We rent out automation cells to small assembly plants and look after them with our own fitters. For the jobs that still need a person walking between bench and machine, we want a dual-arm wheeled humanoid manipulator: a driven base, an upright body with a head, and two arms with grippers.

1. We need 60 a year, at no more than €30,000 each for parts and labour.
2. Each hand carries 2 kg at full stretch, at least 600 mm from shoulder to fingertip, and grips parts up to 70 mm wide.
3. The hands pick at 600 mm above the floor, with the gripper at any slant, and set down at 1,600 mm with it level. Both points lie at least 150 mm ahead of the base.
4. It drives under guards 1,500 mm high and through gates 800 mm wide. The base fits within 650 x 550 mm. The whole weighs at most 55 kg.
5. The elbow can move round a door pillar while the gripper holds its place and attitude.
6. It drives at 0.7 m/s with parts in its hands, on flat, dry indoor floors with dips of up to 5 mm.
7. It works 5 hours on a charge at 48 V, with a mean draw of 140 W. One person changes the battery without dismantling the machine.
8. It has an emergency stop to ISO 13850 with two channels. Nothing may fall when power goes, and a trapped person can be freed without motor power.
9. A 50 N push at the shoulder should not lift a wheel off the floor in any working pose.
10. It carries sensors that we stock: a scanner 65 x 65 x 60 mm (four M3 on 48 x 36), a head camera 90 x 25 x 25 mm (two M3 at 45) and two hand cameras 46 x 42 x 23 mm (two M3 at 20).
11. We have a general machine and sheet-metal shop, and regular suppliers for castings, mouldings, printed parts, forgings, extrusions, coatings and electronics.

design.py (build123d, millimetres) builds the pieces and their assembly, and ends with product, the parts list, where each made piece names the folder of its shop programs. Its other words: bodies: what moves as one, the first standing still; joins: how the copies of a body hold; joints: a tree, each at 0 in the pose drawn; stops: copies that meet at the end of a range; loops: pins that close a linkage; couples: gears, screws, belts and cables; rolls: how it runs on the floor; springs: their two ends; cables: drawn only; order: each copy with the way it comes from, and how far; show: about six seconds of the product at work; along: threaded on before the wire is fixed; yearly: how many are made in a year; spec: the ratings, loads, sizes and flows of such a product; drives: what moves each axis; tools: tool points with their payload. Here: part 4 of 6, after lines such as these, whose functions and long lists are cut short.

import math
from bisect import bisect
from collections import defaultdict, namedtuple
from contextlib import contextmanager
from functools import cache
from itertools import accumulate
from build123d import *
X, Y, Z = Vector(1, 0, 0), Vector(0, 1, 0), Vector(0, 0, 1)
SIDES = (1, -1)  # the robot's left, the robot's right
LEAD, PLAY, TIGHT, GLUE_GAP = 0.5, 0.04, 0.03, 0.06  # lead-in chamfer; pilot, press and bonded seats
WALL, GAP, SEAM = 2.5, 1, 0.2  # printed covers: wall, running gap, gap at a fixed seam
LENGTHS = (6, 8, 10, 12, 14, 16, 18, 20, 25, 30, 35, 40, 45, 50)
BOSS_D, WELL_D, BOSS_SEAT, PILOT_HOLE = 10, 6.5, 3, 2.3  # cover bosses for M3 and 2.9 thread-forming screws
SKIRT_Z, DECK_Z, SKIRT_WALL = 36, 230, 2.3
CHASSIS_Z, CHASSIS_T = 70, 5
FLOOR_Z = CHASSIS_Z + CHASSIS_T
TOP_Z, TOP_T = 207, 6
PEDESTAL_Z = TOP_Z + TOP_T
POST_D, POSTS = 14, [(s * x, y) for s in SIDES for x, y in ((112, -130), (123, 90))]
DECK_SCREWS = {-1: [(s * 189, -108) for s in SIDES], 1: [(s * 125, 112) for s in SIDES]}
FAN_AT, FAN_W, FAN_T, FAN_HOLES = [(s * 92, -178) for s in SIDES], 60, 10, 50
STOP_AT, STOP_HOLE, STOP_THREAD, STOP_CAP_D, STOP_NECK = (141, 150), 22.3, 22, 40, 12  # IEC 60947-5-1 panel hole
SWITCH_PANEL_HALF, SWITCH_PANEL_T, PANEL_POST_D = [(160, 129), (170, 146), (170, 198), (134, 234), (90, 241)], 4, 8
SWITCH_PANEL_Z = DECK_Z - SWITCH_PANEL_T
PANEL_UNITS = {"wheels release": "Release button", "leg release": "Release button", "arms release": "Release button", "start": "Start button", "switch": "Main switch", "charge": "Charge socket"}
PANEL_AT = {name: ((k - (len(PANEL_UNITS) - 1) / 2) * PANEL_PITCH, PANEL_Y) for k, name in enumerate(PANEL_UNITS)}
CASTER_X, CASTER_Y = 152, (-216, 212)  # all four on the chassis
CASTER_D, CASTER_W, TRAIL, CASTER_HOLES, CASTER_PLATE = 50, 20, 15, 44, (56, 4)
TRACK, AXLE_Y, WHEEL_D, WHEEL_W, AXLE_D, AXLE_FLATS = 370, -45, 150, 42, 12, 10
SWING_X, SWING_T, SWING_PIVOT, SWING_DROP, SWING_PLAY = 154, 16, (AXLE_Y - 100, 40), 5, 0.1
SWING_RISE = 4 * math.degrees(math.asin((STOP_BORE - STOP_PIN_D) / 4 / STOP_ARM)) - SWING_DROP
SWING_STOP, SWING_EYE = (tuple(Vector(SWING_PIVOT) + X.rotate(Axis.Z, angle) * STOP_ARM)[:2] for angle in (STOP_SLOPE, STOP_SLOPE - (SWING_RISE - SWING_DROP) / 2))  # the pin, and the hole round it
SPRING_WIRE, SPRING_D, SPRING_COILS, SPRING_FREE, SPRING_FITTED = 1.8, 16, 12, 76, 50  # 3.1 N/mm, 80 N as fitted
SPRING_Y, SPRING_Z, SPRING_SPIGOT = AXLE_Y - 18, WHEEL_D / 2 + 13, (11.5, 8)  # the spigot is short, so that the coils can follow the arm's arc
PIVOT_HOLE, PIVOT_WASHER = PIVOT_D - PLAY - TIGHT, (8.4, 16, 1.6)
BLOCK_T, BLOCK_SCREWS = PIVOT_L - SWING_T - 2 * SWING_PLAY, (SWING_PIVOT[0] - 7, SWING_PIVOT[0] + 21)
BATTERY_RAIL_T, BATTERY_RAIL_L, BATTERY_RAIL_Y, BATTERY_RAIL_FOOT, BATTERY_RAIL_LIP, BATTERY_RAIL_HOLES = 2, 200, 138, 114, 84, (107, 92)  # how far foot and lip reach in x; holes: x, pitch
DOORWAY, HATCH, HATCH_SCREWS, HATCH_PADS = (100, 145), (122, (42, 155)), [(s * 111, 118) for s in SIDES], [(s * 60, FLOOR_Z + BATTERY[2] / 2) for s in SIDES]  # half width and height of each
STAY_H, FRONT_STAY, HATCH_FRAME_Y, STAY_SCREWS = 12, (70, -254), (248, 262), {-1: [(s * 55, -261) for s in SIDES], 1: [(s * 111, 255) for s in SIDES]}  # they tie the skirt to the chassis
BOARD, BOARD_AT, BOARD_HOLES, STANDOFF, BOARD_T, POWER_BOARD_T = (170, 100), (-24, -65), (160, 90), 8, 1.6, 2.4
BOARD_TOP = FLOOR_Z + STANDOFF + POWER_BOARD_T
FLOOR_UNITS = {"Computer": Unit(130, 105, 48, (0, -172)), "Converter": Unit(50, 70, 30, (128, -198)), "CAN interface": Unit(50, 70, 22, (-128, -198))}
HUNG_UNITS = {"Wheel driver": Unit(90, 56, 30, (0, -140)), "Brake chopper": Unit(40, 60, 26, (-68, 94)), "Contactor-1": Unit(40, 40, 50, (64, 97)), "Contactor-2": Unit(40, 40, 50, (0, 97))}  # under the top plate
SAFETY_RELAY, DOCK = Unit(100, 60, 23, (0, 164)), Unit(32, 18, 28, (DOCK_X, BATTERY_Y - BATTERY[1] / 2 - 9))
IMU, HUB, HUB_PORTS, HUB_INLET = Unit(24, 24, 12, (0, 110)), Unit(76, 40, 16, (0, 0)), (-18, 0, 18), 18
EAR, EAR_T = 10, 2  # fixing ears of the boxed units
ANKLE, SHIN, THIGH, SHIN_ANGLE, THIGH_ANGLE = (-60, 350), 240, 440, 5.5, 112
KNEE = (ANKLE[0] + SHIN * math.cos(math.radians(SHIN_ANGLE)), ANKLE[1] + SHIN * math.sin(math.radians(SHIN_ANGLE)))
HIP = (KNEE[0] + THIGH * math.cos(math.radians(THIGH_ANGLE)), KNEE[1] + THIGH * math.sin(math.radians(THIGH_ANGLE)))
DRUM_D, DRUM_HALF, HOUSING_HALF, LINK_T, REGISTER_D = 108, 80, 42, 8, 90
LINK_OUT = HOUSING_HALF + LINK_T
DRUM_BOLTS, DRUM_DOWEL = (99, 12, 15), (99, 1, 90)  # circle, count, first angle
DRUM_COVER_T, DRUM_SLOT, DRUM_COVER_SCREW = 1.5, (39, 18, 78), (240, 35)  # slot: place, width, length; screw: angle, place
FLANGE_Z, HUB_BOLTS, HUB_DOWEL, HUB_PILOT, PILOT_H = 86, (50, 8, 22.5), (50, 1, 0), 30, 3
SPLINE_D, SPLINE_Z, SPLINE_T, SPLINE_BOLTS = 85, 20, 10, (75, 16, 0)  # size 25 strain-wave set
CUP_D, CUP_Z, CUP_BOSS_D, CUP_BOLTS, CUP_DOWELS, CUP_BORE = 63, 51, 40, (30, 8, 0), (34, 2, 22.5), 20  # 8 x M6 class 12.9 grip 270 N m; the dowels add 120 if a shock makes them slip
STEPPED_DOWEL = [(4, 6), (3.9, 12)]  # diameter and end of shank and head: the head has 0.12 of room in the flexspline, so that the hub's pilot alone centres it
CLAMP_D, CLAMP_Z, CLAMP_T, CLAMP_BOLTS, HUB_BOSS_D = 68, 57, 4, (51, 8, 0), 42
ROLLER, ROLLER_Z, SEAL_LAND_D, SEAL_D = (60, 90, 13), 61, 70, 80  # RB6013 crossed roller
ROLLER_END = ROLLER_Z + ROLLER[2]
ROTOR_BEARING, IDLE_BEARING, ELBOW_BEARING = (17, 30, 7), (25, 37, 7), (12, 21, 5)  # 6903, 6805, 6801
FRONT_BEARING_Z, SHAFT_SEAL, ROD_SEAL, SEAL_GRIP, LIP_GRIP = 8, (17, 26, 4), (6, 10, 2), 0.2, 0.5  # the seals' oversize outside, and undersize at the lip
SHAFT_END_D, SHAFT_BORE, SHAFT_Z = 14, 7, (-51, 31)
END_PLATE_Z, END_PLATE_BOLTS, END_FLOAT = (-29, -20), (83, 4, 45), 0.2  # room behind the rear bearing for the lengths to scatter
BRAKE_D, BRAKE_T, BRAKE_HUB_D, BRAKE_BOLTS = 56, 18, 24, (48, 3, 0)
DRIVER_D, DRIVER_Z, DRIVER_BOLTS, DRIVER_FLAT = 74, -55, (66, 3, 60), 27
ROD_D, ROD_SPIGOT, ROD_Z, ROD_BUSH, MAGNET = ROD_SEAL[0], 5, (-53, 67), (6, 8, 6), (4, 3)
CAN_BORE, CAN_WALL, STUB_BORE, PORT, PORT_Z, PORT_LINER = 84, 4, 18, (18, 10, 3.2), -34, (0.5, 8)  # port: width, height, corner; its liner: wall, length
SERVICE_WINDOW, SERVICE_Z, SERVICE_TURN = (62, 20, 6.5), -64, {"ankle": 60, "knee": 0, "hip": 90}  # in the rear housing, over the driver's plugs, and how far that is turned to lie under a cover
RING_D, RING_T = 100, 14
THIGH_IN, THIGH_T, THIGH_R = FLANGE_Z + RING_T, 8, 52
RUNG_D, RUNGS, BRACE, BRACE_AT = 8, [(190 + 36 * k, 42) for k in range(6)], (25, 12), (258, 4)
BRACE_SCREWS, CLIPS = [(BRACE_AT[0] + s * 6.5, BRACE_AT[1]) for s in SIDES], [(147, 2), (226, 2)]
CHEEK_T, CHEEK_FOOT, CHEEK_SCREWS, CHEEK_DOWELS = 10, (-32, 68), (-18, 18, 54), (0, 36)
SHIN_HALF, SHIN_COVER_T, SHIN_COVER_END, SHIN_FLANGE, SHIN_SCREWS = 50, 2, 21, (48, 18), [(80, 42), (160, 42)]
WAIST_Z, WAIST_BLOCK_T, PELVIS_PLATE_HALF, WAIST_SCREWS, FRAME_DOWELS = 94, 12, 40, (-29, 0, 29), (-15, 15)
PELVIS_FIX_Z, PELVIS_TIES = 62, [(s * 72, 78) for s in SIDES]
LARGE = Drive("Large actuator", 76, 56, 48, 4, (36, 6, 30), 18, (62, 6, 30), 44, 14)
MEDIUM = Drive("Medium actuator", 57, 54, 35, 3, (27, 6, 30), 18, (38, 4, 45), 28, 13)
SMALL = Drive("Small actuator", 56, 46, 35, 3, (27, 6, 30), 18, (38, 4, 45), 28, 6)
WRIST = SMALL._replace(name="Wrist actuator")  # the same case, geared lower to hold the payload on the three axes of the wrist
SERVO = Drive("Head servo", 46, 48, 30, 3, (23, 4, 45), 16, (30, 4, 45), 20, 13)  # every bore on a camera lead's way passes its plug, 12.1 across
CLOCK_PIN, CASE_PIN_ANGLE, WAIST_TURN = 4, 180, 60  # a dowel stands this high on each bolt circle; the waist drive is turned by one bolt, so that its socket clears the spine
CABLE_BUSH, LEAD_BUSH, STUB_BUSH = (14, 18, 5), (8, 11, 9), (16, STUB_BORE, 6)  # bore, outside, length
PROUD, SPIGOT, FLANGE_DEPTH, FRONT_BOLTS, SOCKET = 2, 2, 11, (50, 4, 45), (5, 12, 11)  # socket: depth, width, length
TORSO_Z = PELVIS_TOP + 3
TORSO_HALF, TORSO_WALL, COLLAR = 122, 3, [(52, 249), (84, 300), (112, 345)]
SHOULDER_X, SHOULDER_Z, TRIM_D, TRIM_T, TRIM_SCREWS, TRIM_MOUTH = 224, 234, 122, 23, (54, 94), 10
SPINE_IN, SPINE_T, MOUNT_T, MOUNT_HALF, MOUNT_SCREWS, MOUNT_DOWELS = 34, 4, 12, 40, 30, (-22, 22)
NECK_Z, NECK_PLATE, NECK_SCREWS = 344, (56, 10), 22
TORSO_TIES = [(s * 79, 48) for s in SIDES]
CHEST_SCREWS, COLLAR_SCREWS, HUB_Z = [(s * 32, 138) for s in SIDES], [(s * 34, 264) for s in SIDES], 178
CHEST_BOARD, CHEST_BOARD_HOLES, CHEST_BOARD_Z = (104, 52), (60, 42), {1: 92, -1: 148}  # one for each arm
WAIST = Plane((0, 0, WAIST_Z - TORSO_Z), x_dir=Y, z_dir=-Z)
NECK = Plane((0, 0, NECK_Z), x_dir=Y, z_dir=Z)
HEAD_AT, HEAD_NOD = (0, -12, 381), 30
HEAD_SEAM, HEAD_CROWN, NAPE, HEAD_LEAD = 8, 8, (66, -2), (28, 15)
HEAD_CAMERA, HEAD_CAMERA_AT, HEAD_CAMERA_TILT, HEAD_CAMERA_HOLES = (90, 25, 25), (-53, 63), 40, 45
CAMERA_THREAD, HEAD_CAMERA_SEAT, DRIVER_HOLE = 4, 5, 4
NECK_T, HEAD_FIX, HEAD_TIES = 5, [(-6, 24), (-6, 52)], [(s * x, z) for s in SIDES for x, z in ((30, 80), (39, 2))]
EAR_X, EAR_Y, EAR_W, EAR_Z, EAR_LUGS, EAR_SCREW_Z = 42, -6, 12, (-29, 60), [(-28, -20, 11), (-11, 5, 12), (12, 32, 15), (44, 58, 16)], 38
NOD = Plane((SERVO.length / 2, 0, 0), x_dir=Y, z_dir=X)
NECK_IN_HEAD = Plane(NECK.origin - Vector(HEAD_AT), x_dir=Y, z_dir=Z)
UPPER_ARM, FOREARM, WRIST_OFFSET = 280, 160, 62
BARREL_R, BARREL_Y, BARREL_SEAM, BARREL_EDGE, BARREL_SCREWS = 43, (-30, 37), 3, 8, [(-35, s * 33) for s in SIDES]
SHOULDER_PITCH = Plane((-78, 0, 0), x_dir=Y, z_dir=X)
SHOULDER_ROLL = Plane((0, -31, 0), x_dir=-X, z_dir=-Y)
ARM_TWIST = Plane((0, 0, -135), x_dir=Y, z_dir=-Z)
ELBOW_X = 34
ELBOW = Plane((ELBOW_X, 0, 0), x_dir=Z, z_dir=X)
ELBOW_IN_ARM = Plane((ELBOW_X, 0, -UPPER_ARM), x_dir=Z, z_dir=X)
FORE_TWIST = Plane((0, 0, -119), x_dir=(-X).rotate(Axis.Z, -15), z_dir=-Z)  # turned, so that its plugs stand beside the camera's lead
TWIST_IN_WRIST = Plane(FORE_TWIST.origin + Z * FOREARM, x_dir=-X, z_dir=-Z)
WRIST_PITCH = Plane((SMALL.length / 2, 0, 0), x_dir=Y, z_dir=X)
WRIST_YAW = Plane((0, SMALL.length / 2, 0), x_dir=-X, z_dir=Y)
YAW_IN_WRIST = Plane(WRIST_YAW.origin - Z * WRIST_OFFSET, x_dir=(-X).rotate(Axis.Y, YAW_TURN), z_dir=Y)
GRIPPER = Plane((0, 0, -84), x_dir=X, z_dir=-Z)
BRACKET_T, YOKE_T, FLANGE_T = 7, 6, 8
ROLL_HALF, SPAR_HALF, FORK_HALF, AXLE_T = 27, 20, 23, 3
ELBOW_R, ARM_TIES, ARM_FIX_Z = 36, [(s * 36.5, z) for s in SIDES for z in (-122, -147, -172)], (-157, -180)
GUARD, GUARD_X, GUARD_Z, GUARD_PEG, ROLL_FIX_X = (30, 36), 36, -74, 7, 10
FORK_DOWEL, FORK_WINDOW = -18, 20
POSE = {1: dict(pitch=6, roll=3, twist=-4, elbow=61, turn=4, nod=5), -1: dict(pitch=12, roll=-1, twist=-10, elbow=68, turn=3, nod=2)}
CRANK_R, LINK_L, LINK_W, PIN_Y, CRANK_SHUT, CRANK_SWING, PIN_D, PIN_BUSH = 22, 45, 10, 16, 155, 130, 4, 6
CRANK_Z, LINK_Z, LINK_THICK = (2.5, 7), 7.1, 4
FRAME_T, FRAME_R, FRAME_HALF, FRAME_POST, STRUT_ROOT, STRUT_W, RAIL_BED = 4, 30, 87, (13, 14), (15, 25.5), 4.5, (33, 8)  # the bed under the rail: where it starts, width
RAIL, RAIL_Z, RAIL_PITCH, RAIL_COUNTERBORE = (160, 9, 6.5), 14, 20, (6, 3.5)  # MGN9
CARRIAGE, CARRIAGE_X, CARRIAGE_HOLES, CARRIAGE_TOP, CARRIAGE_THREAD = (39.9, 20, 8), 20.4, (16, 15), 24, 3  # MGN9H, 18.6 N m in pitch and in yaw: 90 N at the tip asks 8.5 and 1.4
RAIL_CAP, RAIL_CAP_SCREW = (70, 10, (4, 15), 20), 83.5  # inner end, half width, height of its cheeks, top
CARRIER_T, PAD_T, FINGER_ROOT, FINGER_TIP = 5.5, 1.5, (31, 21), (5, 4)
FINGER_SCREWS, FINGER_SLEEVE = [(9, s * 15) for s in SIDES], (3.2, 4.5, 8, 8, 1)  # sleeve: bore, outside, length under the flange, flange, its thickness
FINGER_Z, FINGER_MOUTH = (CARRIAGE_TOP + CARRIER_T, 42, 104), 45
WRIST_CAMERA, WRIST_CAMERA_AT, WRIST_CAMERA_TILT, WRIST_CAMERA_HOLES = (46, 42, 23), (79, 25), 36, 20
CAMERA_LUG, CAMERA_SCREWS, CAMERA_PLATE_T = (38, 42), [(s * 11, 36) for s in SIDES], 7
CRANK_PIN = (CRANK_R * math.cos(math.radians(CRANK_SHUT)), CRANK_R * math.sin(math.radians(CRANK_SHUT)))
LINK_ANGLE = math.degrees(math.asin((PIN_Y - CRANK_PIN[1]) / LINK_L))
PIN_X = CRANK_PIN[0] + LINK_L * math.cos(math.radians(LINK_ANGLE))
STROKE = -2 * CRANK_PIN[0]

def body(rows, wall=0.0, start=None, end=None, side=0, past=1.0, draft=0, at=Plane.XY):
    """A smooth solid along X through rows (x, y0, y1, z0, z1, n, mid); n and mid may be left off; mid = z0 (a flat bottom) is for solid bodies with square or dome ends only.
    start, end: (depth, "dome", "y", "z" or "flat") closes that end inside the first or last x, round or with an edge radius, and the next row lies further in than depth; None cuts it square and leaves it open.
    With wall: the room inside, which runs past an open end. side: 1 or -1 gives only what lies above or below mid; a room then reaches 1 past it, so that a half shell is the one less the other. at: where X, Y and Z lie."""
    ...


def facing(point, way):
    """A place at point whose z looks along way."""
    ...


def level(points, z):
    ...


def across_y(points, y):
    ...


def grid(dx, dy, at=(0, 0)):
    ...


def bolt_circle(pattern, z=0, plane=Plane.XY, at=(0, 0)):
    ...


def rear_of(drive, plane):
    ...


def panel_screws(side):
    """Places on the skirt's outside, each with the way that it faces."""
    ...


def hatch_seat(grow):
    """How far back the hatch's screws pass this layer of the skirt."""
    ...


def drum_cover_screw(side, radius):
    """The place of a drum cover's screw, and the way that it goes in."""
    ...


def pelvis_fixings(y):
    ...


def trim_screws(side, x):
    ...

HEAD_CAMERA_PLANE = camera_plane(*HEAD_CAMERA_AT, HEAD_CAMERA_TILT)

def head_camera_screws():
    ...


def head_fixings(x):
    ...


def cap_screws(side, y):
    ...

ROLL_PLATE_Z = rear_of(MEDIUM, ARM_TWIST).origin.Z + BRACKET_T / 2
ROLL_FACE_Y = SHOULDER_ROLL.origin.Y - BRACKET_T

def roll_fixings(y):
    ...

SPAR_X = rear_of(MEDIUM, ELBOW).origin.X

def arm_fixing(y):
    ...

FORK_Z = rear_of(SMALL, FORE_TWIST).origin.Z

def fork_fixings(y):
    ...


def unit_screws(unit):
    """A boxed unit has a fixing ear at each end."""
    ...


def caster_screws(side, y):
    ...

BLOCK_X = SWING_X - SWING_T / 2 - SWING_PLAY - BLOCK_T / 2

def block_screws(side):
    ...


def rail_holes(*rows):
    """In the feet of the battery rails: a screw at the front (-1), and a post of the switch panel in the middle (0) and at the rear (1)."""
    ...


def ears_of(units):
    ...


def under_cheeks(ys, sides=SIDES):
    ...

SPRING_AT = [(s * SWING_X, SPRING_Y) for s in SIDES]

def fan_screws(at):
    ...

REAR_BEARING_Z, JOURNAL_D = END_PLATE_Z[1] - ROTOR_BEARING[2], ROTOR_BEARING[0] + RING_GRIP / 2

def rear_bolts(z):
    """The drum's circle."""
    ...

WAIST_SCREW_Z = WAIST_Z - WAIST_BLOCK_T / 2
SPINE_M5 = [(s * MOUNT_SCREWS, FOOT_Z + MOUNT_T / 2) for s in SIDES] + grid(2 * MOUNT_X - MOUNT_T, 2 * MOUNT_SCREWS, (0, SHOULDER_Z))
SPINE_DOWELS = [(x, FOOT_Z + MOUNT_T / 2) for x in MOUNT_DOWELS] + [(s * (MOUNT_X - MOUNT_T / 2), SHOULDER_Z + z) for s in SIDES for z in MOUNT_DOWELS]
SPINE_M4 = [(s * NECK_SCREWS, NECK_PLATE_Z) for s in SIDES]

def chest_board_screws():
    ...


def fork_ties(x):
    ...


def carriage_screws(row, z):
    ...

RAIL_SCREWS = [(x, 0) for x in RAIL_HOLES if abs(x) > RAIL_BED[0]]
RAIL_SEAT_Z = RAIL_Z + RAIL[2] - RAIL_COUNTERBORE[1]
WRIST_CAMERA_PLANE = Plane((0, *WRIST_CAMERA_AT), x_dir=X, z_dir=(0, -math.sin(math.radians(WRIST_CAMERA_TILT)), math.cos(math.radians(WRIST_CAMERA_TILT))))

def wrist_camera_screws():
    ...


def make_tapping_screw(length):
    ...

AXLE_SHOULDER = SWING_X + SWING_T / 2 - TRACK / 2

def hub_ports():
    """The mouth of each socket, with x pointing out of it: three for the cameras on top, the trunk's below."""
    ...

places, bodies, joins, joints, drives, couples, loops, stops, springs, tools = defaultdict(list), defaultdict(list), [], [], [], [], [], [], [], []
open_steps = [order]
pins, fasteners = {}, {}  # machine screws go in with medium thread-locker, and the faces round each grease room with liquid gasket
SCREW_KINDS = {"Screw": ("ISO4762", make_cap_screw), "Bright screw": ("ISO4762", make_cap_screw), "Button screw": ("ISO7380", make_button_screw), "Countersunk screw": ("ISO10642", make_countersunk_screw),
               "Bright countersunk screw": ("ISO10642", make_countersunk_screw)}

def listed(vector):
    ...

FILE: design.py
class Link:
    """One moving body, with the frame in which its pieces are drawn."""

    def __init__(self, body, frame=Location()):
        self.body, self.frame = body, frame

    def at(self, place, body=None):
        return Link(body or self.body, self.frame * (Location(place) if isinstance(place, Plane) else place))

    def point(self, p):
        return listed((self.frame * Pos(Vector(p))).position)

    def way(self, v):
        return listed((self.frame * Pos(Vector(v))).position - self.frame.position)

    def via(self, *points):
        """Corners of a cable's run that are tied to this link."""
        return [(self.body, Vector(self.point(p))) for p in points]

    def add(self, piece, place=Location()):
        places[piece].append(self.at(place).frame)
        bodies[self.body].append(name := f"{piece}-{len(places[piece])}")
        return name

    def step(self, copies, way, travel):
        """way: where it comes from, or a list of straight moves from its place outward."""
        open_steps[-1].append({"put": list(copies), **({"path": [self.way(v) for v in way]} if isinstance(way, list) else {"from": self.way(way), "travel": travel})})

    def put(self, piece, way, travel=80, place=Location()):
        self.step([name := self.add(piece, place)], way, travel)
        return name

    def put_all(self, piece, way, travel, spots):
        self.step(names := [self.add(piece, spot) for spot in spots], way, travel)
        return names

    def screws(self, seats, way, m, grip, kind="Screw", most=None, path=None):
        """The longest stock screw that takes no more than the thread offers (two diameters, unless it is a plate)."""
        length = max(n for n in LENGTHS if n <= grip + (most or 2 * m))
        standard, make = SCREW_KINDS[kind]
        fasteners[piece := f"{kind} M{m}x{length}"] = (f"{standard} M{m}x{length}", lambda: make(m, length))
        return self.put_all(piece, path or -way, length + 2, [facing(p, -way) for p in seats])

    def dowels(self, mouths, way, d, length, deep, tight_in):
        """Pressed so deep into their holes; tight_in: the copy that grips them, or one for each."""
        pins[piece := f"Dowel {d}x{length}"] = (d, length)
        names = self.put_all(piece, -way, length + 2, [facing(Vector(p) + way * deep, -way) for p in mouths])
        joins.extend([pin, holder, "press"] for pin, holder in zip(names, tight_in if isinstance(tight_in, list) else [tight_in] * len(names)))

    def tapping(self, seats, way, length=9.5):
        fasteners[piece := f"Tapping screw 2.9x{length}"] = (f"TAPPING 2.9x{length}", lambda: make_tapping_screw(length))
        return self.put_all(piece, -way, length + 2, [facing(p, -way) for p in seats])

    @contextmanager
    def group(self, name, way, travel=80):
        open_steps.append(steps := [])
        yield
        open_steps.pop()
        open_steps[-1].append({"group": name, "steps": steps})
        self.step(["@" + name], way, travel)


def hinge(name, parent, child, plane, span=None, **more):
    """plane: the axis is its normal, in the parent's frame."""
    joints.append({"name": name, "type": "hinge", "on": parent.body, "moves": child.body, "at": parent.point(plane.origin), "axis": parent.way(plane.z_dir), **({"range": list(span)} if span else {}), **more})


def about(axis, point=(0, 0, 0)):
    return Plane(Vector(point), z_dir=axis)


def bearing(name, inner, outer, way, travel=30):
    rings = [inner.add(name + " inner ring"), outer.add(name + " outer ring")]
    outer.step(rings, way, travel)
    return rings


RATINGS = {"Large actuator": (33, 73), "Medium actuator": (15, 34), "Small actuator": (4, 10), "Wrist actuator": (7.5, 20), "Head servo": (1, 3)}
LEG_RATIO = 160


def actuator(drive, joint, speed, case, output, way, travel=70):
    """case, output: the two links, each at the actuator's output face."""
    pair = [case.add(drive.name + " case"), output.add(drive.name + " output")]
    case.step(pair, Z * way, travel)
    drives.append({"joint": joint, "by": pair, "rated": RATINGS[drive.name][0], "peak": RATINGS[drive.name][1], "speed": speed, "brake": drive is not SERVO})
    return pair


def case_screws(drive, case, grip, kind="Screw"):
    case.screws(bolt_circle(drive.case_bolts, -drive.length - grip), Z, drive.m, grip, kind)


def output_screws(drive, output, grip, kind="Screw", path=None):
    output.screws(bolt_circle(drive.out_bolts, grip), -Z, drive.m, grip, kind, path=path)


def leg_frame(axis, angle):
    return Location(Plane((0, *axis), x_dir=(0, math.cos(math.radians(angle)), math.sin(math.radians(angle))), z_dir=X))


FLIP, WAIST_CLOCK = Rot(X=180), Rot(Z=WAIST_TURN)
base = Link("base")
ankle_post = base.at(leg_frame(ANKLE, 0))
shin = Link("shin", leg_frame(ANKLE, SHIN_ANGLE))
thigh = Link("thigh", leg_frame(KNEE, THIGH_ANGLE))
pelvis = Link("pelvis", leg_frame(HIP, 90))
knee_case, hip_output = shin.at(Pos(X=SHIN) * Rot(Z=180)), thigh.at(Pos(X=THIGH))
hips = Link("pelvis", Pos(0, *HIP))
torso = Link("torso", Pos(0, HIP[0], HIP[1] + TORSO_Z))
neck, head = torso.at(Pos(HEAD_AT), "neck"), torso.at(Pos(HEAD_AT), "head")
usb_hub = torso.at(Location(Plane.XZ.offset(SPINE_IN + SPINE_T)) * Pos(0, HUB_Z))
NAMES = {1: "left", -1: "right"}
wheels, arms = [], {}


def fit_caster(side, y):
    k, mount = len(places["Caster plate"]) + 1, base.at(Pos(side * CASTER_X, y))
    fork = mount.at(Location(), f"caster fork {k}")
    wheel = mount.at(facing((0, -TRAIL, CASTER_D / 2), X), f"caster wheel {k}")
    mount.step([mount.add("Caster plate"), fork.add("Caster fork"), tyre := wheel.add("Caster wheel")], -Z, 40)
    base.screws(level(caster_screws(side, y), CHASSIS_Z - CASTER_PLATE[1]), Z, 4, CASTER_PLATE[1], "Button screw", CHASSIS_T)
    hinge(f"caster swivel {k}", mount, fork, about(Z, (0, 0, CHASSIS_Z - 6)))
    hinge(f"caster roll {k}", fork, wheel, about(X, (0, -TRAIL, CASTER_D / 2)))
    wheels.append([f"caster roll {k}", tyre])


def fit_running_gear():
    base.put("Chassis", Z, 50, Pos(Z=CHASSIS_Z))
    base.put_all("Post", Z, 30, [Pos(p) for p in level(POSTS, FLOOR_Z)])
    base.screws(level(POSTS, CHASSIS_Z), Z, 6, CHASSIS_T)
    for y in CASTER_Y:
        for s in SIDES:
            fit_caster(s, y)
    for s, side in NAMES.items():
        swing = Link(f"{side} swing arm")
        arm, centre = swing.at(Pos(X=s * SWING_X)), Location(Plane((s * TRACK / 2, AXLE_Y, WHEEL_D / 2), x_dir=Y, z_dir=X * s))
        axle, wheel = swing.at(centre), Link(f"{side} wheel", centre)
        inner, outer = s * (BLOCK_X - BLOCK_T / 2), s * (BLOCK_X + BLOCK_T / 2)
        with base.group(f"{side} pivot", -Z, 50):
            block = base.put("Pivot block", Z, 40, Pos(X=s * BLOCK_X))
            pin = base.put("Stop pin", X * s, 30, facing((outer - s * 12, *SWING_STOP), X * s))
        base.screws(level(block_screws(s), FLOOR_Z), -Z, 6, CHASSIS_T)
        hinge(f"{side} suspension", base, swing, about(X, (s * SWING_X, *SWING_PIVOT)), (-SWING_DROP, round(SWING_RISE, 1)), holds_by="load")  # the floor holds it against its spring
        with base.group(f"{side} wheel unit", X * s, 120):
            lever = arm.put("Swing arm", Z)
            bush = arm.put("Pivot bush", X * s, 30, facing((-s * SWING_T / 2, *SWING_PIVOT), X * s))
            arm.screws([(0, SPRING_Y, SPRING_Z)], -Z, 6, 0, most=10)
            axle.step(motor := [axle.add("Hub motor axle"), wheel.add("Hub motor wheel")], Z, 60)
            axle.put("Axle nut", -Z, 20, Pos(Z=AXLE_SHOULDER - SWING_T - 6))
        pivot = base.put("Pivot screw", X * s, 60, facing((inner, *SWING_PIVOT), X * s))
        base.put("Pivot washer", -X * s, 20, facing((inner, *SWING_PIVOT), -X * s))
        base.put("Pivot nut", -X * s, 20, facing((inner - s * PIVOT_WASHER[2], *SWING_PIVOT), -X * s))
        joins.extend([[pin, block, "press"], [pivot, block, "press"], [bush, lever, "press"]])
        stops.extend({"joint": f"{side} suspension", "at": angle, "between": [lever, pin]} for angle in joints[-1]["range"])
        foot = Vector(s * SWING_X, SPRING_Y, SPRING_Z)
        springs.append({"copy": base.put("Wheel spring", Z, 20, Pos(foot)), "from": [swing.body, listed(foot)], "to": [base.body, listed(foot + Z * SPRING_FITTED)]})
        hinge(f"{side} wheel", swing, wheel, about(X, centre.position))
        drives.append({"joint": f"{side} wheel", "by": motor, "rated": 5, "peak": 15, "speed": 760, "brake": True})
        wheels.append([f"{side} wheel", motor[1]])


def fit_electrics():
    for name, unit in (*FLOOR_UNITS.items(), ("Battery dock", DOCK)):
        base.put(name, Z, 100, Pos(*unit.at, FLOOR_Z))
    base.screws(level(ears_of([*FLOOR_UNITS.values(), DOCK]), FLOOR_Z + EAR_T), -Z, 3, EAR_T, "Button screw", CHASSIS_T)
    base.put_all("Battery rail", Z, 30, [Pos(0, BATTERY_RAIL_Y, FLOOR_Z) * Rot(Z=90 - 90 * s) for s in SIDES])
    base.screws(level(rail_holes(-1), FLOOR_Z + BATTERY_RAIL_T), -Z, 4, BATTERY_RAIL_T, "Button screw", CHASSIS_T + 1)
    base.put_all("Panel post", Z, 30, [Pos(p) for p in level(rail_holes(0, 1), FLOOR_Z + BATTERY_RAIL_T)])
    base.screws(level(rail_holes(0, 1), CHASSIS_Z), Z, 4, CHASSIS_T + BATTERY_RAIL_T)
    base.put_all("Board standoff", Z, 20, [Pos(p) for p in level(grid(*BOARD_HOLES, BOARD_AT), FLOOR_Z)])
    base.put("Power board", Z, 100, Pos(*BOARD_AT, FLOOR_Z + STANDOFF))
    base.screws(level(grid(*BOARD_HOLES, BOARD_AT), BOARD_TOP), -Z, 3, POWER_BOARD_T, "Button screw", 6)


def hang(units, z, plate):
    """Boxed units, screwed under a plate."""
    for name, unit in units.items():
        base.put(name.split("-")[0], -Z, 30, Pos(*unit.at, z) * FLIP)
    base.screws(level(ears_of(units.values()), z - EAR_T), Z, 3, EAR_T, "Button screw", plate)


def fit_switch_panel():
    """It is wired now, while the base is open on all sides."""
    with base.group("switch panel", Z, 40):
        base.put("Switch panel", Z, 30, Pos(Z=SWITCH_PANEL_Z))
        stop = base.at(Pos(*STOP_AT, DECK_Z))
        stop.step([stop.add("Stop button"), stop.add("Stop button cap", Pos(Z=STOP_NECK))], Z, 40)
        stop.put("Stop contact block", -Z, 30, Pos(Z=-SWITCH_PANEL_T))
        for name, unit in PANEL_UNITS.items():
            base.put(unit, Z, 40, Pos(*PANEL_AT[name], DECK_Z))
            base.put("Panel nut", -Z, 30, Pos(*PANEL_AT[name], SWITCH_PANEL_Z) * FLIP)
        joins.append([base.put("Socket cap", Z, 20, Pos(*PANEL_AT["charge"], DECK_Z)), "Charge socket-1", "press"])
        hang({"Safety relay": SAFETY_RELAY}, SWITCH_PANEL_Z, SWITCH_PANEL_T)
    base.screws(level(rail_holes(0, 1), DECK_Z), -Z, 4, SWITCH_PANEL_T, "Countersunk screw")


def leg_cartridge(name, case):
    """Motor, brake, circular spline and wave generator in the centre housing."""
    rotor = case.at(Location(), name + " rotor")
    housing = case.put("Motor housing", Z)
    for s in SIDES:
        case.dowels(bolt_circle(DRUM_DOWEL, s * HOUSING_HALF), -Z * s, 4, 12, 5.5, housing)
    joins.append([case.put("Port liner", X, 20, Plane((REGISTER_D / 2 + SEAM, 0, PORT_Z), x_dir=Y, z_dir=X)), housing, "glue"])
    stator = case.put("Stator", -Z, 70)
    seal = case.put("Shaft seal", Z, 40, Pos(Z=SPLINE_Z - SHAFT_SEAL[2]))
    with case.group(name + " rotor", -Z, 90):
        shaft = rotor.put("Rotor shaft", Z)
        magnets = rotor.put("Rotor", -Z, 60)
        bore_seal = rotor.put("Rod seal", Z, 10, Pos(Z=SHAFT_Z[1] - ROD_SEAL[2] - 0.5))
        guide = rotor.put("Rod bush", -Z, 10, Pos(Z=SHAFT_Z[0]))
        front = bearing("Rotor bearing", rotor.at(Pos(Z=FRONT_BEARING_Z)), case.at(Pos(Z=FRONT_BEARING_Z)), Z, 40)
        rear = bearing("Rotor bearing", rotor.at(Pos(Z=REAR_BEARING_Z)), case.at(Pos(Z=REAR_BEARING_Z)), -Z, 40)
    plate = case.put("End plate", -Z, 50)
    case.screws(bolt_circle(END_PLATE_BOLTS, END_PLATE_Z[0]), Z, 3, END_PLATE_Z[1] - END_PLATE_Z[0])
    bush = case.put("Lead bush", -Z, 20, Pos(0, DRIVER_BOLTS[0] / 2, END_PLATE_Z[0]))
    case.step([case.add("Brake"), disc := rotor.add("Brake hub")], -Z, 40)
    case.screws(bolt_circle(BRAKE_BOLTS, END_PLATE_Z[0] - BRAKE_T), Z, 3, BRAKE_T, most=7)
    ring = rotor.put("Encoder ring", -Z, 20)
    case.put("Circular spline", Z, 40)
    case.screws(bolt_circle(SPLINE_BOLTS, SPLINE_Z + SPLINE_T), -Z, 4, SPLINE_T)
    wave = rotor.put("Wave generator", Z, 40)
    case.put_all("Driver standoff", -Z, 20, [facing(p, -Z) for p in bolt_circle(DRIVER_BOLTS, END_PLATE_Z[0])])
    case.put("Servo driver", -Z, 30)
    case.screws(bolt_circle(DRIVER_BOLTS, DRIVER_Z - BOARD_T), Z, 3, BOARD_T, "Button screw", 5)
    joins.extend([[stator, housing, "glue"], [seal, housing, "press"], [magnets, shaft, "glue"], [ring, shaft, "glue"], [disc, shaft, "press"], [wave, shaft, "press"], [bush, plate, "glue"], [bore_seal, shaft, "press"],
                  [guide, shaft, "press"], [front[0], shaft, "press"], [rear[0], shaft, "press"], [front[1], housing, "press"], [rear[1], plate, "press"]])
    hinge(name + " rotor", case, rotor, about(Z))
    drives.append({"joint": name, "by": [stator, magnets], "rated": 140, "peak": 229, "speed": 30, "brake": True})  # the gear's limits for mean and for repeated peak torque; the motor gives 150 and 360
    return wave


def close_leg_joint(name, case, output, wave, ratio):
    """The output end and the idle end, each screwed to the centre housing through a link plate."""
    with case.group(name + " output", Z, 150):
        hub = output.put("Output hub", Z)
        rings = bearing("Crossed roller", output.at(Pos(Z=ROLLER_Z)), case.at(Pos(Z=ROLLER_Z)), -Z)
        output.put("Bearing clamp", -Z, 30, Pos(Z=CLAMP_Z))
        output.screws(bolt_circle(CLAMP_BOLTS, CLAMP_Z), Z, 3, CLAMP_T, "Button screw")
        joins.extend([pin, hub, "press"] for pin in output.put_all("Stepped dowel", -Z, 14, [facing(p, -Z) for p in bolt_circle(CUP_DOWELS, CLAMP_Z + STEPPED_DOWEL[0][1] + LEAD)]))
        output.dowels(bolt_circle(HUB_DOWEL, FLANGE_Z), -Z, 5, 16 if output is ankle_post else 28, 7, hub)
        cup = output.put("Flexspline", -Z, 30)
        output.screws(bolt_circle(CUP_BOLTS, CUP_Z), Z, 6, CLAMP_Z - CUP_Z)
        rod = output.put("Encoder rod", -Z, 30)
        magnet = output.put("Encoder magnet", -Z, 10, Pos(Z=ROD_Z[0]))
        nose = case.put("Bearing housing", -Z, 150)
        retainer = case.put("Seal ring", Z, 30)
        seal = case.put("Output seal", Z, 30, Pos(Z=ROLLER_END + 1))
    case.screws(bolt_circle(DRUM_BOLTS, DRUM_HALF), -Z, 4, DRUM_HALF - HOUSING_HALF, "Bright screw")
    rear = case.at(Rot(Z=SERVICE_TURN[name]))
    can = rear.put("Rear housing", -Z, 60)
    rear.screws(rear_bolts(-DRUM_HALF), Z, 4, DRUM_HALF - HOUSING_HALF, "Bright screw")
    idle = Pos(Z=-FLANGE_Z - IDLE_BEARING[2])
    joins.append([case.put("Stub bush", -Z, 10, idle), can, "glue"])
    races = bearing("Idle bearing", case.at(idle), output.at(idle), -Z)
    joins.extend([[rod, hub, "press"], [magnet, rod, "glue"], [seal, retainer, "press"], [rings[0], hub, "press"], [rings[1], nose, "press"], [races[0], can, "press"]])
    couples.append({"follows": name + " rotor", "drive": name, "ratio": ratio, "between": [wave, cup], "unit": True})


def link_plates(link, piece):
    link.put(piece, Z, 40, Pos(Z=HOUSING_HALF))
    link.put(piece, -Z, 50, Pos(Z=-LINK_OUT))


def fit_skirt():
    """It is lowered over the shin. Its lugs lie on the deck's four spacers, and its stays are screwed to the chassis."""
    base.put_all("Deck spacer", Z, 40, [Pos(p) for p in level(DECK_SCREWS[1] + DECK_SCREWS[-1], PEDESTAL_Z)])
    with base.group("skirt", Z, 420):
        skirt = base.put("Skirt", Z)
        for s, side in NAMES.items():
            base.put(f"{side.title()} side panel", X * s, 30)
            for point, way in panel_screws(s):
                base.tapping([point - way * SKIRT_WALL], way)
        for end, piece in ((-1, "Front stay"), (1, "Hatch frame")):
            with base.group(piece.lower(), [-Y * end * 5, -Z * 130]):
                stay = base.put(piece, Z)
                inserts = base.put_all("Insert", -Z, 15, [facing(p, -Z) for p in level(STAY_SCREWS[end], FLOOR_Z)])
                if end > 0:
                    inserts = inserts + base.put_all("Insert", Y, 15, [facing(p, Y) for p in across_y(HATCH_SCREWS, hatch_seat(-SKIRT_WALL) - 1)])
            joins.extend([[stay, skirt, "glue"], *([insert, stay, "press"] for insert in inserts)])
    base.screws(level(STAY_SCREWS[1] + STAY_SCREWS[-1], CHASSIS_Z), Z, 4, CHASSIS_T, "Button screw")


def fit_leg():
    with base.group("shin on its pedestal", Z, 60):
        with shin.group("ankle cartridge", Z):
            ankle_wave = leg_cartridge("ankle", shin)
        with shin.group("knee cartridge", X):
            knee_wave = leg_cartridge("knee", knee_case)
        link_plates(shin, "Shin plate")
        close_leg_joint("ankle", shin, ankle_post, ankle_wave, LEG_RATIO)
        close_leg_joint("knee", knee_case, thigh, knee_wave, -LEG_RATIO)
        shin.put("Shin cover", Y, 40, Plane((0, DRUM_D / 2, 0), x_dir=X, z_dir=-Y))
        for s in SIDES:
            shin.screws(level(SHIN_SCREWS, s * (LINK_OUT + SHIN_COVER_T)), -Z * s, 3, SHIN_COVER_T, "Button screw")
        for case in (shin, knee_case):
            for s, cover in ((1, "Slotted drum cover"), (-1, "Drum cover")):
                case.put(cover, Z * s, 100)
                case.screws(*drum_cover_screw(s, DRUM_D / 2 + DRUM_COVER_T), 3, DRUM_COVER_T, "Button screw", 5)
        drive_cheek = ankle_post.put("Drive cheek", Z, 30, Pos(Z=FLANGE_Z))
        ankle_post.screws(bolt_circle(HUB_BOLTS, FLANGE_Z + CHEEK_T), -Z, 6, CHEEK_T, "Button screw")
        ankle_post.put("Idle cheek", -Z, 30, Pos(Z=-FLANGE_Z - CHEEK_T))
        base.dowels(level(under_cheeks(CHEEK_DOWELS, [1]), PEDESTAL_Z), Z, 5, 12, 7, drive_cheek)
        with base.group("top plate", -Z, 40):
            base.put("Top plate", Z, 30, Pos(Z=TOP_Z))
            base.put_all("Fan", Z, 20, [Pos(p) for p in level(FAN_AT, PEDESTAL_Z)])
            base.screws(level([p for at in FAN_AT for p in fan_screws(at)], PEDESTAL_Z + FAN_T), -Z, 3, FAN_T, "Button screw")
            base.put("Inertial sensor", Z, 30, Pos(*IMU.at, PEDESTAL_Z))
            base.screws(level(unit_screws(IMU), PEDESTAL_Z + EAR_T), -Z, 3, EAR_T, "Button screw")
            base.put_all("Spring seat", -Z, 20, [Pos(p) for p in level(SPRING_AT, SPRING_Z + SPRING_FITTED)])
            base.screws(level(SPRING_AT, PEDESTAL_Z), -Z, 6, TOP_T)
        base.screws(level(under_cheeks(CHEEK_SCREWS), TOP_Z), Z, 6, TOP_T)
        hang(HUNG_UNITS, TOP_Z, TOP_T)
    base.screws(level(POSTS, PEDESTAL_Z), -Z, 6, TOP_T)
    fit_skirt()

    def drive_side(end):
        end.screws(bolt_circle(HUB_BOLTS, THIGH_IN + THIGH_T), -Z, 6, THIGH_T + RING_T, "Button screw", 8)

    thigh.put("Output ring", Z, 30, Pos(Z=FLANGE_Z))
    thigh.put("Thigh plate", Z, 30, Pos(Z=THIGH_IN))
    drive_side(thigh)
    with thigh.group("pelvis", -Z, 30):
        hip_wave = leg_cartridge("hip", pelvis)
        link_plates(pelvis, "Pelvis plate")
        close_leg_joint("hip", pelvis, hip_output, hip_wave, LEG_RATIO)
        hip_output.put("Output ring", Z, 30, Pos(Z=FLANGE_Z))
    drive_side(hip_output)
    thigh.put_all("Rung", -Z, 30, [Pos(p) for p in RUNGS])
    thigh.put("Brace", -Z, 30, Pos(BRACE_AT))
    for end in (thigh, hip_output):
        end.put("Idle ring", -Z, 30, Pos(Z=-FLANGE_Z) * FLIP)
    thigh.put("Thigh plate", -Z, 30, Pos(Z=-THIGH_IN - THIGH_T))
    outer = THIGH_IN + THIGH_T
    thigh.screws(bolt_circle(HUB_BOLTS, -outer) + bolt_circle(HUB_BOLTS, -outer, at=(THIGH, 0)), Z, 6, THIGH_T, "Button screw")
    for s in SIDES:
        thigh.screws(level(RUNGS, s * outer), -Z * s, 4, THIGH_T)
        thigh.screws(level(BRACE_SCREWS, s * outer), -Z * s, 5, THIGH_T, "Button screw")
    thigh.put_all("Cable clip", -Z, 20, [Pos(p) * Rot(Y=180) for p in level(CLIPS, -outer)])
    thigh.screws(level(CLIPS, -outer - 3), Z, 4, 3, "Button screw")
    # Posture limit: the base stands on its four casters, between y = -201 and 197 and x = +-137 at the worst. Some poses within these ranges would tip it, so the controller keeps the centre of mass,
    # payload included, between y = -85 and 30 and within x = +-40 when standing (-100 and +-60 when crouched), and leans the leg back for a full reach. At the front limit tipping takes 9 degrees and 3.2 J;
    # there the leg moves at 15 degrees a second (0.7 J if its brakes snap shut) and the base at 0.25 m/s (0.9 J if the casters stall) and 0.7 m/s2. Crouched as drawn it drives at 1 m/s, or 0.8 with payload, and 1.5 m/s2; it takes this pose before each trip.
    hinge("ankle", ankle_post, shin, about(Z), (-SHIN_ANGLE, 90 - SHIN_ANGLE))
    bend = THIGH_ANGLE - SHIN_ANGLE
    hinge("knee", shin, thigh, about(Z, (SHIN, 0, 0)), (-bend, 150 - bend))
    lean = THIGH_ANGLE - 90
    hinge("hip", thigh, pelvis, about(Z, (THIGH, 0, 0)), (lean - 90, lean + 30))


def shoulder_frame(side):
    return Pos(side * SHOULDER_X, 0, SHOULDER_Z)


def pose_arm(side):
    """Both arms have the same pieces: the right shoulder is the left one turned over."""
    name, pose = NAMES[side], POSE[side]
    root, turn_over = torso.at(shoulder_frame(side)), Rot(Y=90 - 90 * side)
    swung = root.at(Rot(X=-pose["pitch"]))
    cap = swung.at(Rot(Y=-side * pose["roll"]), f"{name} shoulder cap")
    upper = cap.at(Rot(Z=pose["twist"]), f"{name} upper arm")
    fore = upper.at(Pos(Z=-UPPER_ARM) * Rot(X=-pose["elbow"]), f"{name} forearm")
    twist = fore.at(Pos(Z=-FOREARM) * Rot(Z=pose["turn"]), f"{name} wrist base")
    wrist = twist.at(Rot(X=-pose["nod"]), f"{name} wrist")
    hand = wrist.at(Pos(Z=-WRIST_OFFSET), f"{name} hand")
    return dict(root=root, socket=root.at(turn_over), barrel=swung.at(turn_over, f"{name} shoulder barrel"), cap=cap, upper=upper, fore=fore, twist=twist, wrist=wrist, hand=hand, palm=hand.at(GRIPPER))


def chest_board(side):
    """On the rear spine plate, with its parts toward the front."""
    return Location(Plane.XZ.offset(STANDOFF - SPINE_IN)) * Pos(0, CHEST_BOARD_Z[side]) * Rot(Z=90 - 90 * side)

def fit_torso():
    with hips.group("waist", Z, 60):
        block = hips.put("Waist block", Z, 30, Pos(Z=WAIST_Z))
        joins.append([hips.put("Flared bush", -Z, 20, Pos(Z=WAIST_Z - WAIST_BLOCK_T)), block, "glue"])
        case, output = torso.at(WAIST), torso.at(WAIST, "pelvis")
        actuator(LARGE, "waist", 60, case.at(WAIST_CLOCK), output, -1)
        output_screws(LARGE, output, WAIST_BLOCK_T)
        mounts = [case.put("Drive mount", -Z, 30)] * 2
        case_screws(LARGE, case, MOUNT_T)
    for s in SIDES:
        hips.dowels([(s * HOUSING_HALF, y, WAIST_SCREW_Z) for y in FRAME_DOWELS], -X * s, 4, 14, 7, block)
        hips.screws([(s * LINK_OUT, y, WAIST_SCREW_Z) for y in WAIST_SCREWS], -X * s, 5, LINK_T)
    hinge("waist", hips, torso, about(Z, (0, 0, WAIST_Z)), (-90, 90))
    hips.put("Pelvis front", -Y, 90)
    hips.put("Pelvis back", Y, 90)
    hips.screws(pelvis_fixings(PELVIS_PLATE_HALF + BOSS_SEAT), -Y, 3, BOSS_SEAT, "Button screw")
    hips.tapping(across_y(PELVIS_TIES, BOSS_SEAT), -Y)
    outer = SPINE_IN + SPINE_T
    with torso.group("spine", Z, 40):
        torso.put("Spine plate", Y, 30, Plane.XZ.offset(-outer))
        torso.put_all("Board standoff", -Y, 20, [facing(p, -Y) for p in across_y(chest_board_screws(), SPINE_IN)])
        torso.put_all("Chest board", -Y, 30, [chest_board(s) for s in SIDES])
        torso.screws(across_y(chest_board_screws(), SPINE_IN - STANDOFF - BOARD_T), Y, 3, BOARD_T, "Button screw", 5)
        for s, side in NAMES.items():
            arm = arms[s] = pose_arm(s)
            case = arm["socket"].at(SHOULDER_PITCH)
            with torso.group(f"{side} shoulder drive", X * s, 40):
                mounts += [case.put("Drive mount", Z)] * 2
                actuator(LARGE, f"{side} shoulder pitch", 120, case, arm["barrel"].at(SHOULDER_PITCH), 1)
                case_screws(LARGE, case, MOUNT_T)
        with torso.group("neck drive", Z, 40):
            torso.at(NECK).put("Neck plate", Z)
            actuator(SERVO, "head yaw", 90, torso.at(NECK), neck.at(NECK_IN_HEAD), 1)
            case_screws(SERVO, torso.at(NECK), NECK_PLATE[1])
        torso.put("Spine plate", -Y, 30, Plane.XZ.offset(SPINE_IN))
        for s in SIDES:
            torso.dowels(across_y(SPINE_DOWELS[2:], s * SPINE_IN), -Y * s, 4, 10, 6, mounts[2:])
            torso.screws(across_y(SPINE_M5[2:], s * outer), -Y * s, 5, SPINE_T, "Button screw")
            torso.screws(across_y(SPINE_M4, s * outer), -Y * s, 4, SPINE_T, "Button screw")
    for s in SIDES:
        torso.dowels(across_y(SPINE_DOWELS[:2], s * SPINE_IN), -Y * s, 4, 10, 6, mounts[:2])
        torso.screws(across_y(SPINE_M5[:2], s * outer), -Y * s, 5, SPINE_T, "Button screw")
    hub = usb_hub.put("USB hub", Z, 40)
    usb_hub.screws(level(unit_screws(HUB), EAR_T), -Z, 3, EAR_T, "Button screw", SPINE_T)
    joins.extend([usb_hub.at(port).put("USB plug", X, 20), hub, "press"] for port in hub_ports())
    for s, shell in ((-1, "Chest"), (1, "Back")):
        torso.put(shell, Y * s, 100)
        torso.screws(across_y(CHEST_SCREWS, s * (outer + 4)), -Y * s, 3, 4, "Button screw", SPINE_T)
    torso.tapping(across_y(TORSO_TIES, -BOSS_SEAT), Y)
    torso.put("Collar", Z, 110)
    torso.screws(across_y(COLLAR_SCREWS, outer + 4), -Y, 3, 4, "Button screw", SPINE_T)
    for s in SIDES:
        torso.put("Shoulder ring", X * s, 50, Plane((s * TORSO_HALF, 0, SHOULDER_Z), x_dir=Y, z_dir=X * s))
        torso.tapping(trim_screws(s, TORSO_HALF + BOSS_SEAT), -X * s)


def camera(link, kind, size, plug_side):
    """A camera with its glass, and the plug of its lead; link: at the camera's centre, looking along z."""
    link.step([housing := link.add(kind), link.add(kind + " glass", Pos(Z=size[2] / 2 - 1))], Z, 50)
    joins.append([link.put("USB plug", X * plug_side, 20, Pos(plug_side * size[0] / 2, 0, -3) * Rot(Z=90 - 90 * plug_side)), housing, "press"])  # the socket's springs hold the plug


def fit_head():
    neck.put("Neck bracket", Z, 30)
    output_screws(SERVO, neck.at(NECK_IN_HEAD), NECK_T, "Button screw")
    actuator(SMALL, "head pitch", 90, neck.at(NOD), head.at(NOD), 1)  # its brake keeps the head from nodding
    case_screws(SMALL, neck.at(NOD), NECK_T, "Button screw")
    head.at(NOD).put("Head plate", Z, 30)
    output_screws(SMALL, head.at(NOD), NECK_T, "Button screw")
    with head.group("face", -Y, 90):
        head.put("Face shell", -Y)
        camera(head.at(HEAD_CAMERA_PLANE), "Head camera", HEAD_CAMERA, -1)
        head.screws(head_camera_screws(), HEAD_CAMERA_PLANE.z_dir, 3, HEAD_CAMERA_SEAT, most=CAMERA_THREAD)
    head.screws(head_fixings(SERVO.length / 2 + NECK_T + BOSS_SEAT), -X, 3, BOSS_SEAT, "Button screw", NECK_T)
    head.put("Skull shell", Y, 90)
    head.tapping(across_y(HEAD_TIES, HEAD_SEAM + BOSS_SEAT), -Y)
    for s in SIDES:
        head.put("Ear", X * s, 30, Pos(s * EAR_X, EAR_Y) * Rot(Z=90 - 90 * s))
        head.tapping([(s * (EAR_X + BOSS_SEAT), EAR_Y, EAR_SCREW_Z)], -X * s)
    hinge("head yaw", torso, neck, NECK, (-90, 90))
    hinge("head pitch", neck, head, NOD, (-HEAD_NOD, HEAD_NOD))


def fit_arm(s):
    side, pose = NAMES[s], POSE[s]
    root, barrel, cap, upper, fore, twist, wrist, hand = (arms[s][k] for k in ("root", "barrel", "cap", "upper", "fore", "twist", "wrist", "hand"))
    bracket = barrel.put("Shoulder bracket", X, 40)
    joins.append([barrel.at(SHOULDER_PITCH).put("Cable bush", Z, 10, Pos(Z=FLANGE_T - CABLE_BUSH[2])), bracket, "glue"])
    output_screws(LARGE, barrel.at(SHOULDER_PITCH), FLANGE_T)
    actuator(LARGE, f"{side} shoulder roll", 120, barrel.at(SHOULDER_ROLL), cap.at(SHOULDER_ROLL), 1)
    case_screws(LARGE, barrel.at(SHOULDER_ROLL), BRACKET_T)
    barrel.put("Barrel front", -Y, 80)
    barrel.put("Barrel back", Y, 60)
    barrel.tapping(across_y(BARREL_SCREWS, rear_of(LARGE, SHOULDER_ROLL).origin.Y + BRACKET_T + 2), -Y, 16)
    with cap.group(f"{side} twist drive", -Y, 90):
        cap.put("Roll bracket", Z)
        actuator(MEDIUM, f"{side} arm twist", 150, cap.at(ARM_TWIST), upper.at(ARM_TWIST), 1)
        case_screws(MEDIUM, cap.at(ARM_TWIST), BRACKET_T)
    output_screws(LARGE, cap.at(SHOULDER_ROLL), BRACKET_T)
    spar = upper.put("Arm spar", -Z, 30)
    joins.append([upper.at(ARM_TWIST).put("Cable bush", Z, 10, Pos(Z=BRACKET_T - CABLE_BUSH[2])), spar, "glue"])
    output_screws(MEDIUM, upper.at(ARM_TWIST), BRACKET_T, path=[Z * 14, Y * 30, -X * 200])
    actuator(MEDIUM, f"{side} elbow", 150, upper.at(ELBOW_IN_ARM), fore.at(ELBOW), 1)
    axle = upper.put("Elbow axle", -X, 20, Plane((SPAR_X - YOKE_T, 0, -UPPER_ARM), x_dir=Z, z_dir=-X))
    case_screws(MEDIUM, upper.at(ELBOW_IN_ARM), YOKE_T + AXLE_T, "Countersunk screw")
    cap.put(f"{side.title()} cap front", -Y, 70)
    cap.screws(cap_screws(s, ROLL_FACE_Y - BOSS_SEAT), Y, 3, BOSS_SEAT, "Button screw")
    cap.put(f"{side.title()} cap back", Y, 70)
    cap.screws(roll_fixings(ROLL_HALF + BOSS_SEAT), -Y, 3, BOSS_SEAT, "Button screw")
    cap.put("Socket guard", -X * s, 25, Plane((-s * GUARD_X, 0, GUARD_Z), x_dir=-Y * s, z_dir=-X * s))
    cap.screws([(-s * (GUARD_X + BOSS_SEAT), 0, ROLL_PLATE_Z)], X * s, 3, GUARD_X + BOSS_SEAT - ROLL_HALF, "Button screw", path=[-X * s * 28, -Y * 120])
    upper.put("Arm back", Y, 70)
    upper.screws(arm_fixing(SPAR_HALF + BOSS_SEAT), -Y, 3, BOSS_SEAT, "Button screw")
    upper.put("Arm front", -Y, 70)
    upper.tapping(across_y(ARM_TIES, -BOSS_SEAT), Y)
    with fore.group(f"{side} elbow fork", [X * 12, -Z * 300]):
        fork = fore.put("Elbow fork", Z)
        actuator(WRIST, f"{side} forearm twist", 180, fore.at(FORE_TWIST), twist.at(TWIST_IN_WRIST), 1)
        case_screws(WRIST, fore.at(FORE_TWIST), BRACKET_T)
    output_screws(MEDIUM, fore.at(ELBOW), YOKE_T, "Button screw")
    seat = facing((-ELBOW_X, 0, 0), -X)
    races = bearing("Elbow bearing", upper.at(Pos(Z=-UPPER_ARM) * seat), fore.at(seat), Z, 20)
    cheek = fore.put("Idle arm", -X, 20, Plane((-ELBOW_X - YOKE_T, 0, 0), x_dir=-Z, z_dir=X))
    joins.extend([[races[0], axle, "press"], [races[1], cheek, "press"]])
    fore.dowels([(-ELBOW_X, FORK_DOWEL, FORK_Z + BRACKET_T / 2)], X, 3, 10, 5, fork)
    fore.screws(fork_ties(-ELBOW_X - YOKE_T), X, 3, YOKE_T, "Button screw")
    fore.put("Fork cover", -Z, 170)
    fore.screws(fork_fixings(FORK_HALF + BOSS_SEAT), -Y, 3, BOSS_SEAT, "Button screw", path=[Y * 25, X * s * 150])
    twist.put("Twist yoke", -Z, 30)
    output_screws(WRIST, twist.at(TWIST_IN_WRIST), YOKE_T)
    actuator(WRIST, f"{side} wrist pitch", 180, twist.at(WRIST_PITCH), wrist.at(WRIST_PITCH), 1)
    case_screws(WRIST, twist.at(WRIST_PITCH), YOKE_T)
    with wrist.group(f"{side} yaw drive", X, 70):
        wrist.put("Pitch yoke", X)
        yaw = actuator(WRIST, f"{side} wrist yaw", 180, wrist.at(YAW_IN_WRIST), hand.at(WRIST_YAW), 1)
        case_screws(WRIST, wrist.at(YAW_IN_WRIST), YOKE_T)
        if s > 0:
            joins.append([wrist.at(YAW_IN_WRIST).put("Status light", -Z, 20, Pos(Z=-SMALL.length - SPIGOT) * FLIP), yaw[0], "glue"])
    output_screws(WRIST, wrist.at(WRIST_PITCH), YOKE_T)
    with hand.group(f"{side} gripper", Y, 70):
        fit_gripper(side, hand, arms[s]["palm"])
    output_screws(WRIST, hand.at(WRIST_YAW), YOKE_T)
    hinge(f"{side} shoulder pitch", root, barrel, about(-X, (s * SHOULDER_PITCH.origin.X, 0, 0)), (-60 - pose["pitch"], 180 - pose["pitch"]))
    hinge(f"{side} shoulder roll", barrel, cap, about(-Y * s, SHOULDER_ROLL.origin), (-10 - pose["roll"], 150 - pose["roll"]))
    hinge(f"{side} arm twist", cap, upper, about(Z, ARM_TWIST.origin), (-90 - pose["twist"], 90 - pose["twist"]))
    hinge(f"{side} elbow", upper, fore, about(-X, (0, 0, -UPPER_ARM)), (-pose["elbow"], 135 - pose["elbow"]))
    hinge(f"{side} forearm twist", fore, twist, about(Z, FORE_TWIST.origin), (-90 - pose["turn"], 90 - pose["turn"]))
    hinge(f"{side} wrist pitch", twist, wrist, about(-X), (-45 - pose["nod"], 45 - pose["nod"]))
    hinge(f"{side} wrist yaw", wrist, hand, YAW_IN_WRIST, (-90, 90))


def fit_gripper(side, hand, palm):
    crank = palm.at(Rot(Z=CRANK_SHUT), f"{side} crank")
    hand.put("Yaw yoke", Y)
    actuator(SMALL, f"{side} gripper", 180, palm, crank, 1)
    case_screws(SMALL, palm, YOKE_T)
    palm.put("Gripper frame", Z, 30)
    palm.screws(bolt_circle(FRONT_BOLTS, FRAME_T - PROUD), -Z, 3, FRAME_T, "Countersunk screw")
    crank.put("Crank", Z, 30)
    output_screws(SMALL, crank, CRANK_Z[1], "Countersunk screw")
    hinge(f"{side} gripper", palm, crank, about(-Z), (0, CRANK_SWING))  # the driver limits each finger to 90 N, which the rated 4 N m gives at any opening
    jaws = {"inner": palm.at(Location(), f"{side} finger A"), "outer": palm.at(Rot(Z=180), f"{side} finger B")}
    links = []
    for jaw, letter in zip(jaws.values(), "AB"):
        link = jaw.at(Pos(*CRANK_PIN, LINK_Z) * Rot(Z=LINK_ANGLE), f"{side} link {letter}")
        with link.group(link.body, Z, 30):
            bar = link.put("Gripper link", Z)
            joins.extend([bush, bar, "press"] for bush in link.put_all("Link bush", Z, 10, [Pos(X=x) for x in (0, LINK_L)]))
        jaw.at(Pos(*CRANK_PIN, CRANK_Z[1]), crank.body).put("Crank pin", Z, 20)
        hinge(link.body, Link(crank.body, link.frame), link, about(Z, (0, 0, LINK_THICK / 2)))
        links.append(link)
    palm.step([palm.add("Rail", Pos(Z=RAIL_Z)), *(jaw.add("Carriage") for jaw in jaws.values())], Z, 30)
    palm.screws(level(RAIL_SCREWS, RAIL_SEAT_Z), -Z, 3, RAIL_SEAT_Z - RAIL_Z)
    palm.put_all("Rail cap", Z, 20, [Rot(Z=a) for a in (0, 180)])
    palm.screws([(s * RAIL_CAP_SCREW, 0, RAIL_CAP[-1]) for s in SIDES], -Z, 3, RAIL_CAP[-1] - RAIL_Z, "Button screw")
    pads = []
    for jaw, link in zip(jaws.values(), links):
        with jaw.group(jaw.body + " carrier", Z, 30):
            carrier = jaw.put("Finger carrier", Z)
            joins.append([jaw.put("Link pin", -Z, 20, Pos(PIN_X, PIN_Y, LINK_Z)), carrier, "press"])
        jaw.screws(carriage_screws(-1, FINGER_Z[0]) + carriage_screws(1, FINGER_Z[0]), -Z, 3, CARRIER_T, "Countersunk screw", CARRIAGE_THREAD)  # 2.5 deep in hardened steel, which is all that the carriage offers
        with jaw.group(jaw.body, [X * 2, Z * 90]):
            finger = jaw.put("Finger", Z)
            pads.append(jaw.put("Finger pad", -X, 10, Plane.YZ))
        jaw.put_all("Finger sleeve", Z, 60, [Pos(p) for p in level(FINGER_SCREWS, FINGER_Z[0])])  # the screws tighten on these, not on the nylon
        jaw.screws(level(FINGER_SCREWS, FINGER_Z[0] + FINGER_SLEEVE[2] + FINGER_SLEEVE[4]), -Z, 3, FINGER_SLEEVE[2] + FINGER_SLEEVE[4], most=CARRIER_T)
        joins.append([pads[-1], finger, "glue"])
        joints.append({"name": jaw.body, "type": "slide", "on": hand.body, "moves": jaw.body, "at": jaw.point((CARRIAGE_X, 0, RAIL_Z + 4)), "axis": jaw.way(X), "range": [0, round(STROKE, 2)]})
        loops.append({"between": [link.body, jaw.body], "at": link.point((LINK_L, 0, LINK_THICK / 2)), "axis": link.way(Z)})
    with palm.group(f"{side} wrist camera", Z, 60):
        palm.put("Camera bracket", Z)
        camera(palm.at(WRIST_CAMERA_PLANE), "Wrist camera", WRIST_CAMERA, 1)
        palm.screws(wrist_camera_screws(), WRIST_CAMERA_PLANE.z_dir, 3, CAMERA_PLATE_T, "Button screw", CAMERA_THREAD)
    palm.screws(level(CAMERA_SCREWS, FRAME_T - PROUD + CAMERA_PLATE_T), -Z, 3, CAMERA_PLATE_T, "Button screw", FRAME_T)
    tools.append({"on": bodies[hand.body][0], "at": palm.point((0, 0, FINGER_Z[2] - 20)), "payload_kg": 2})
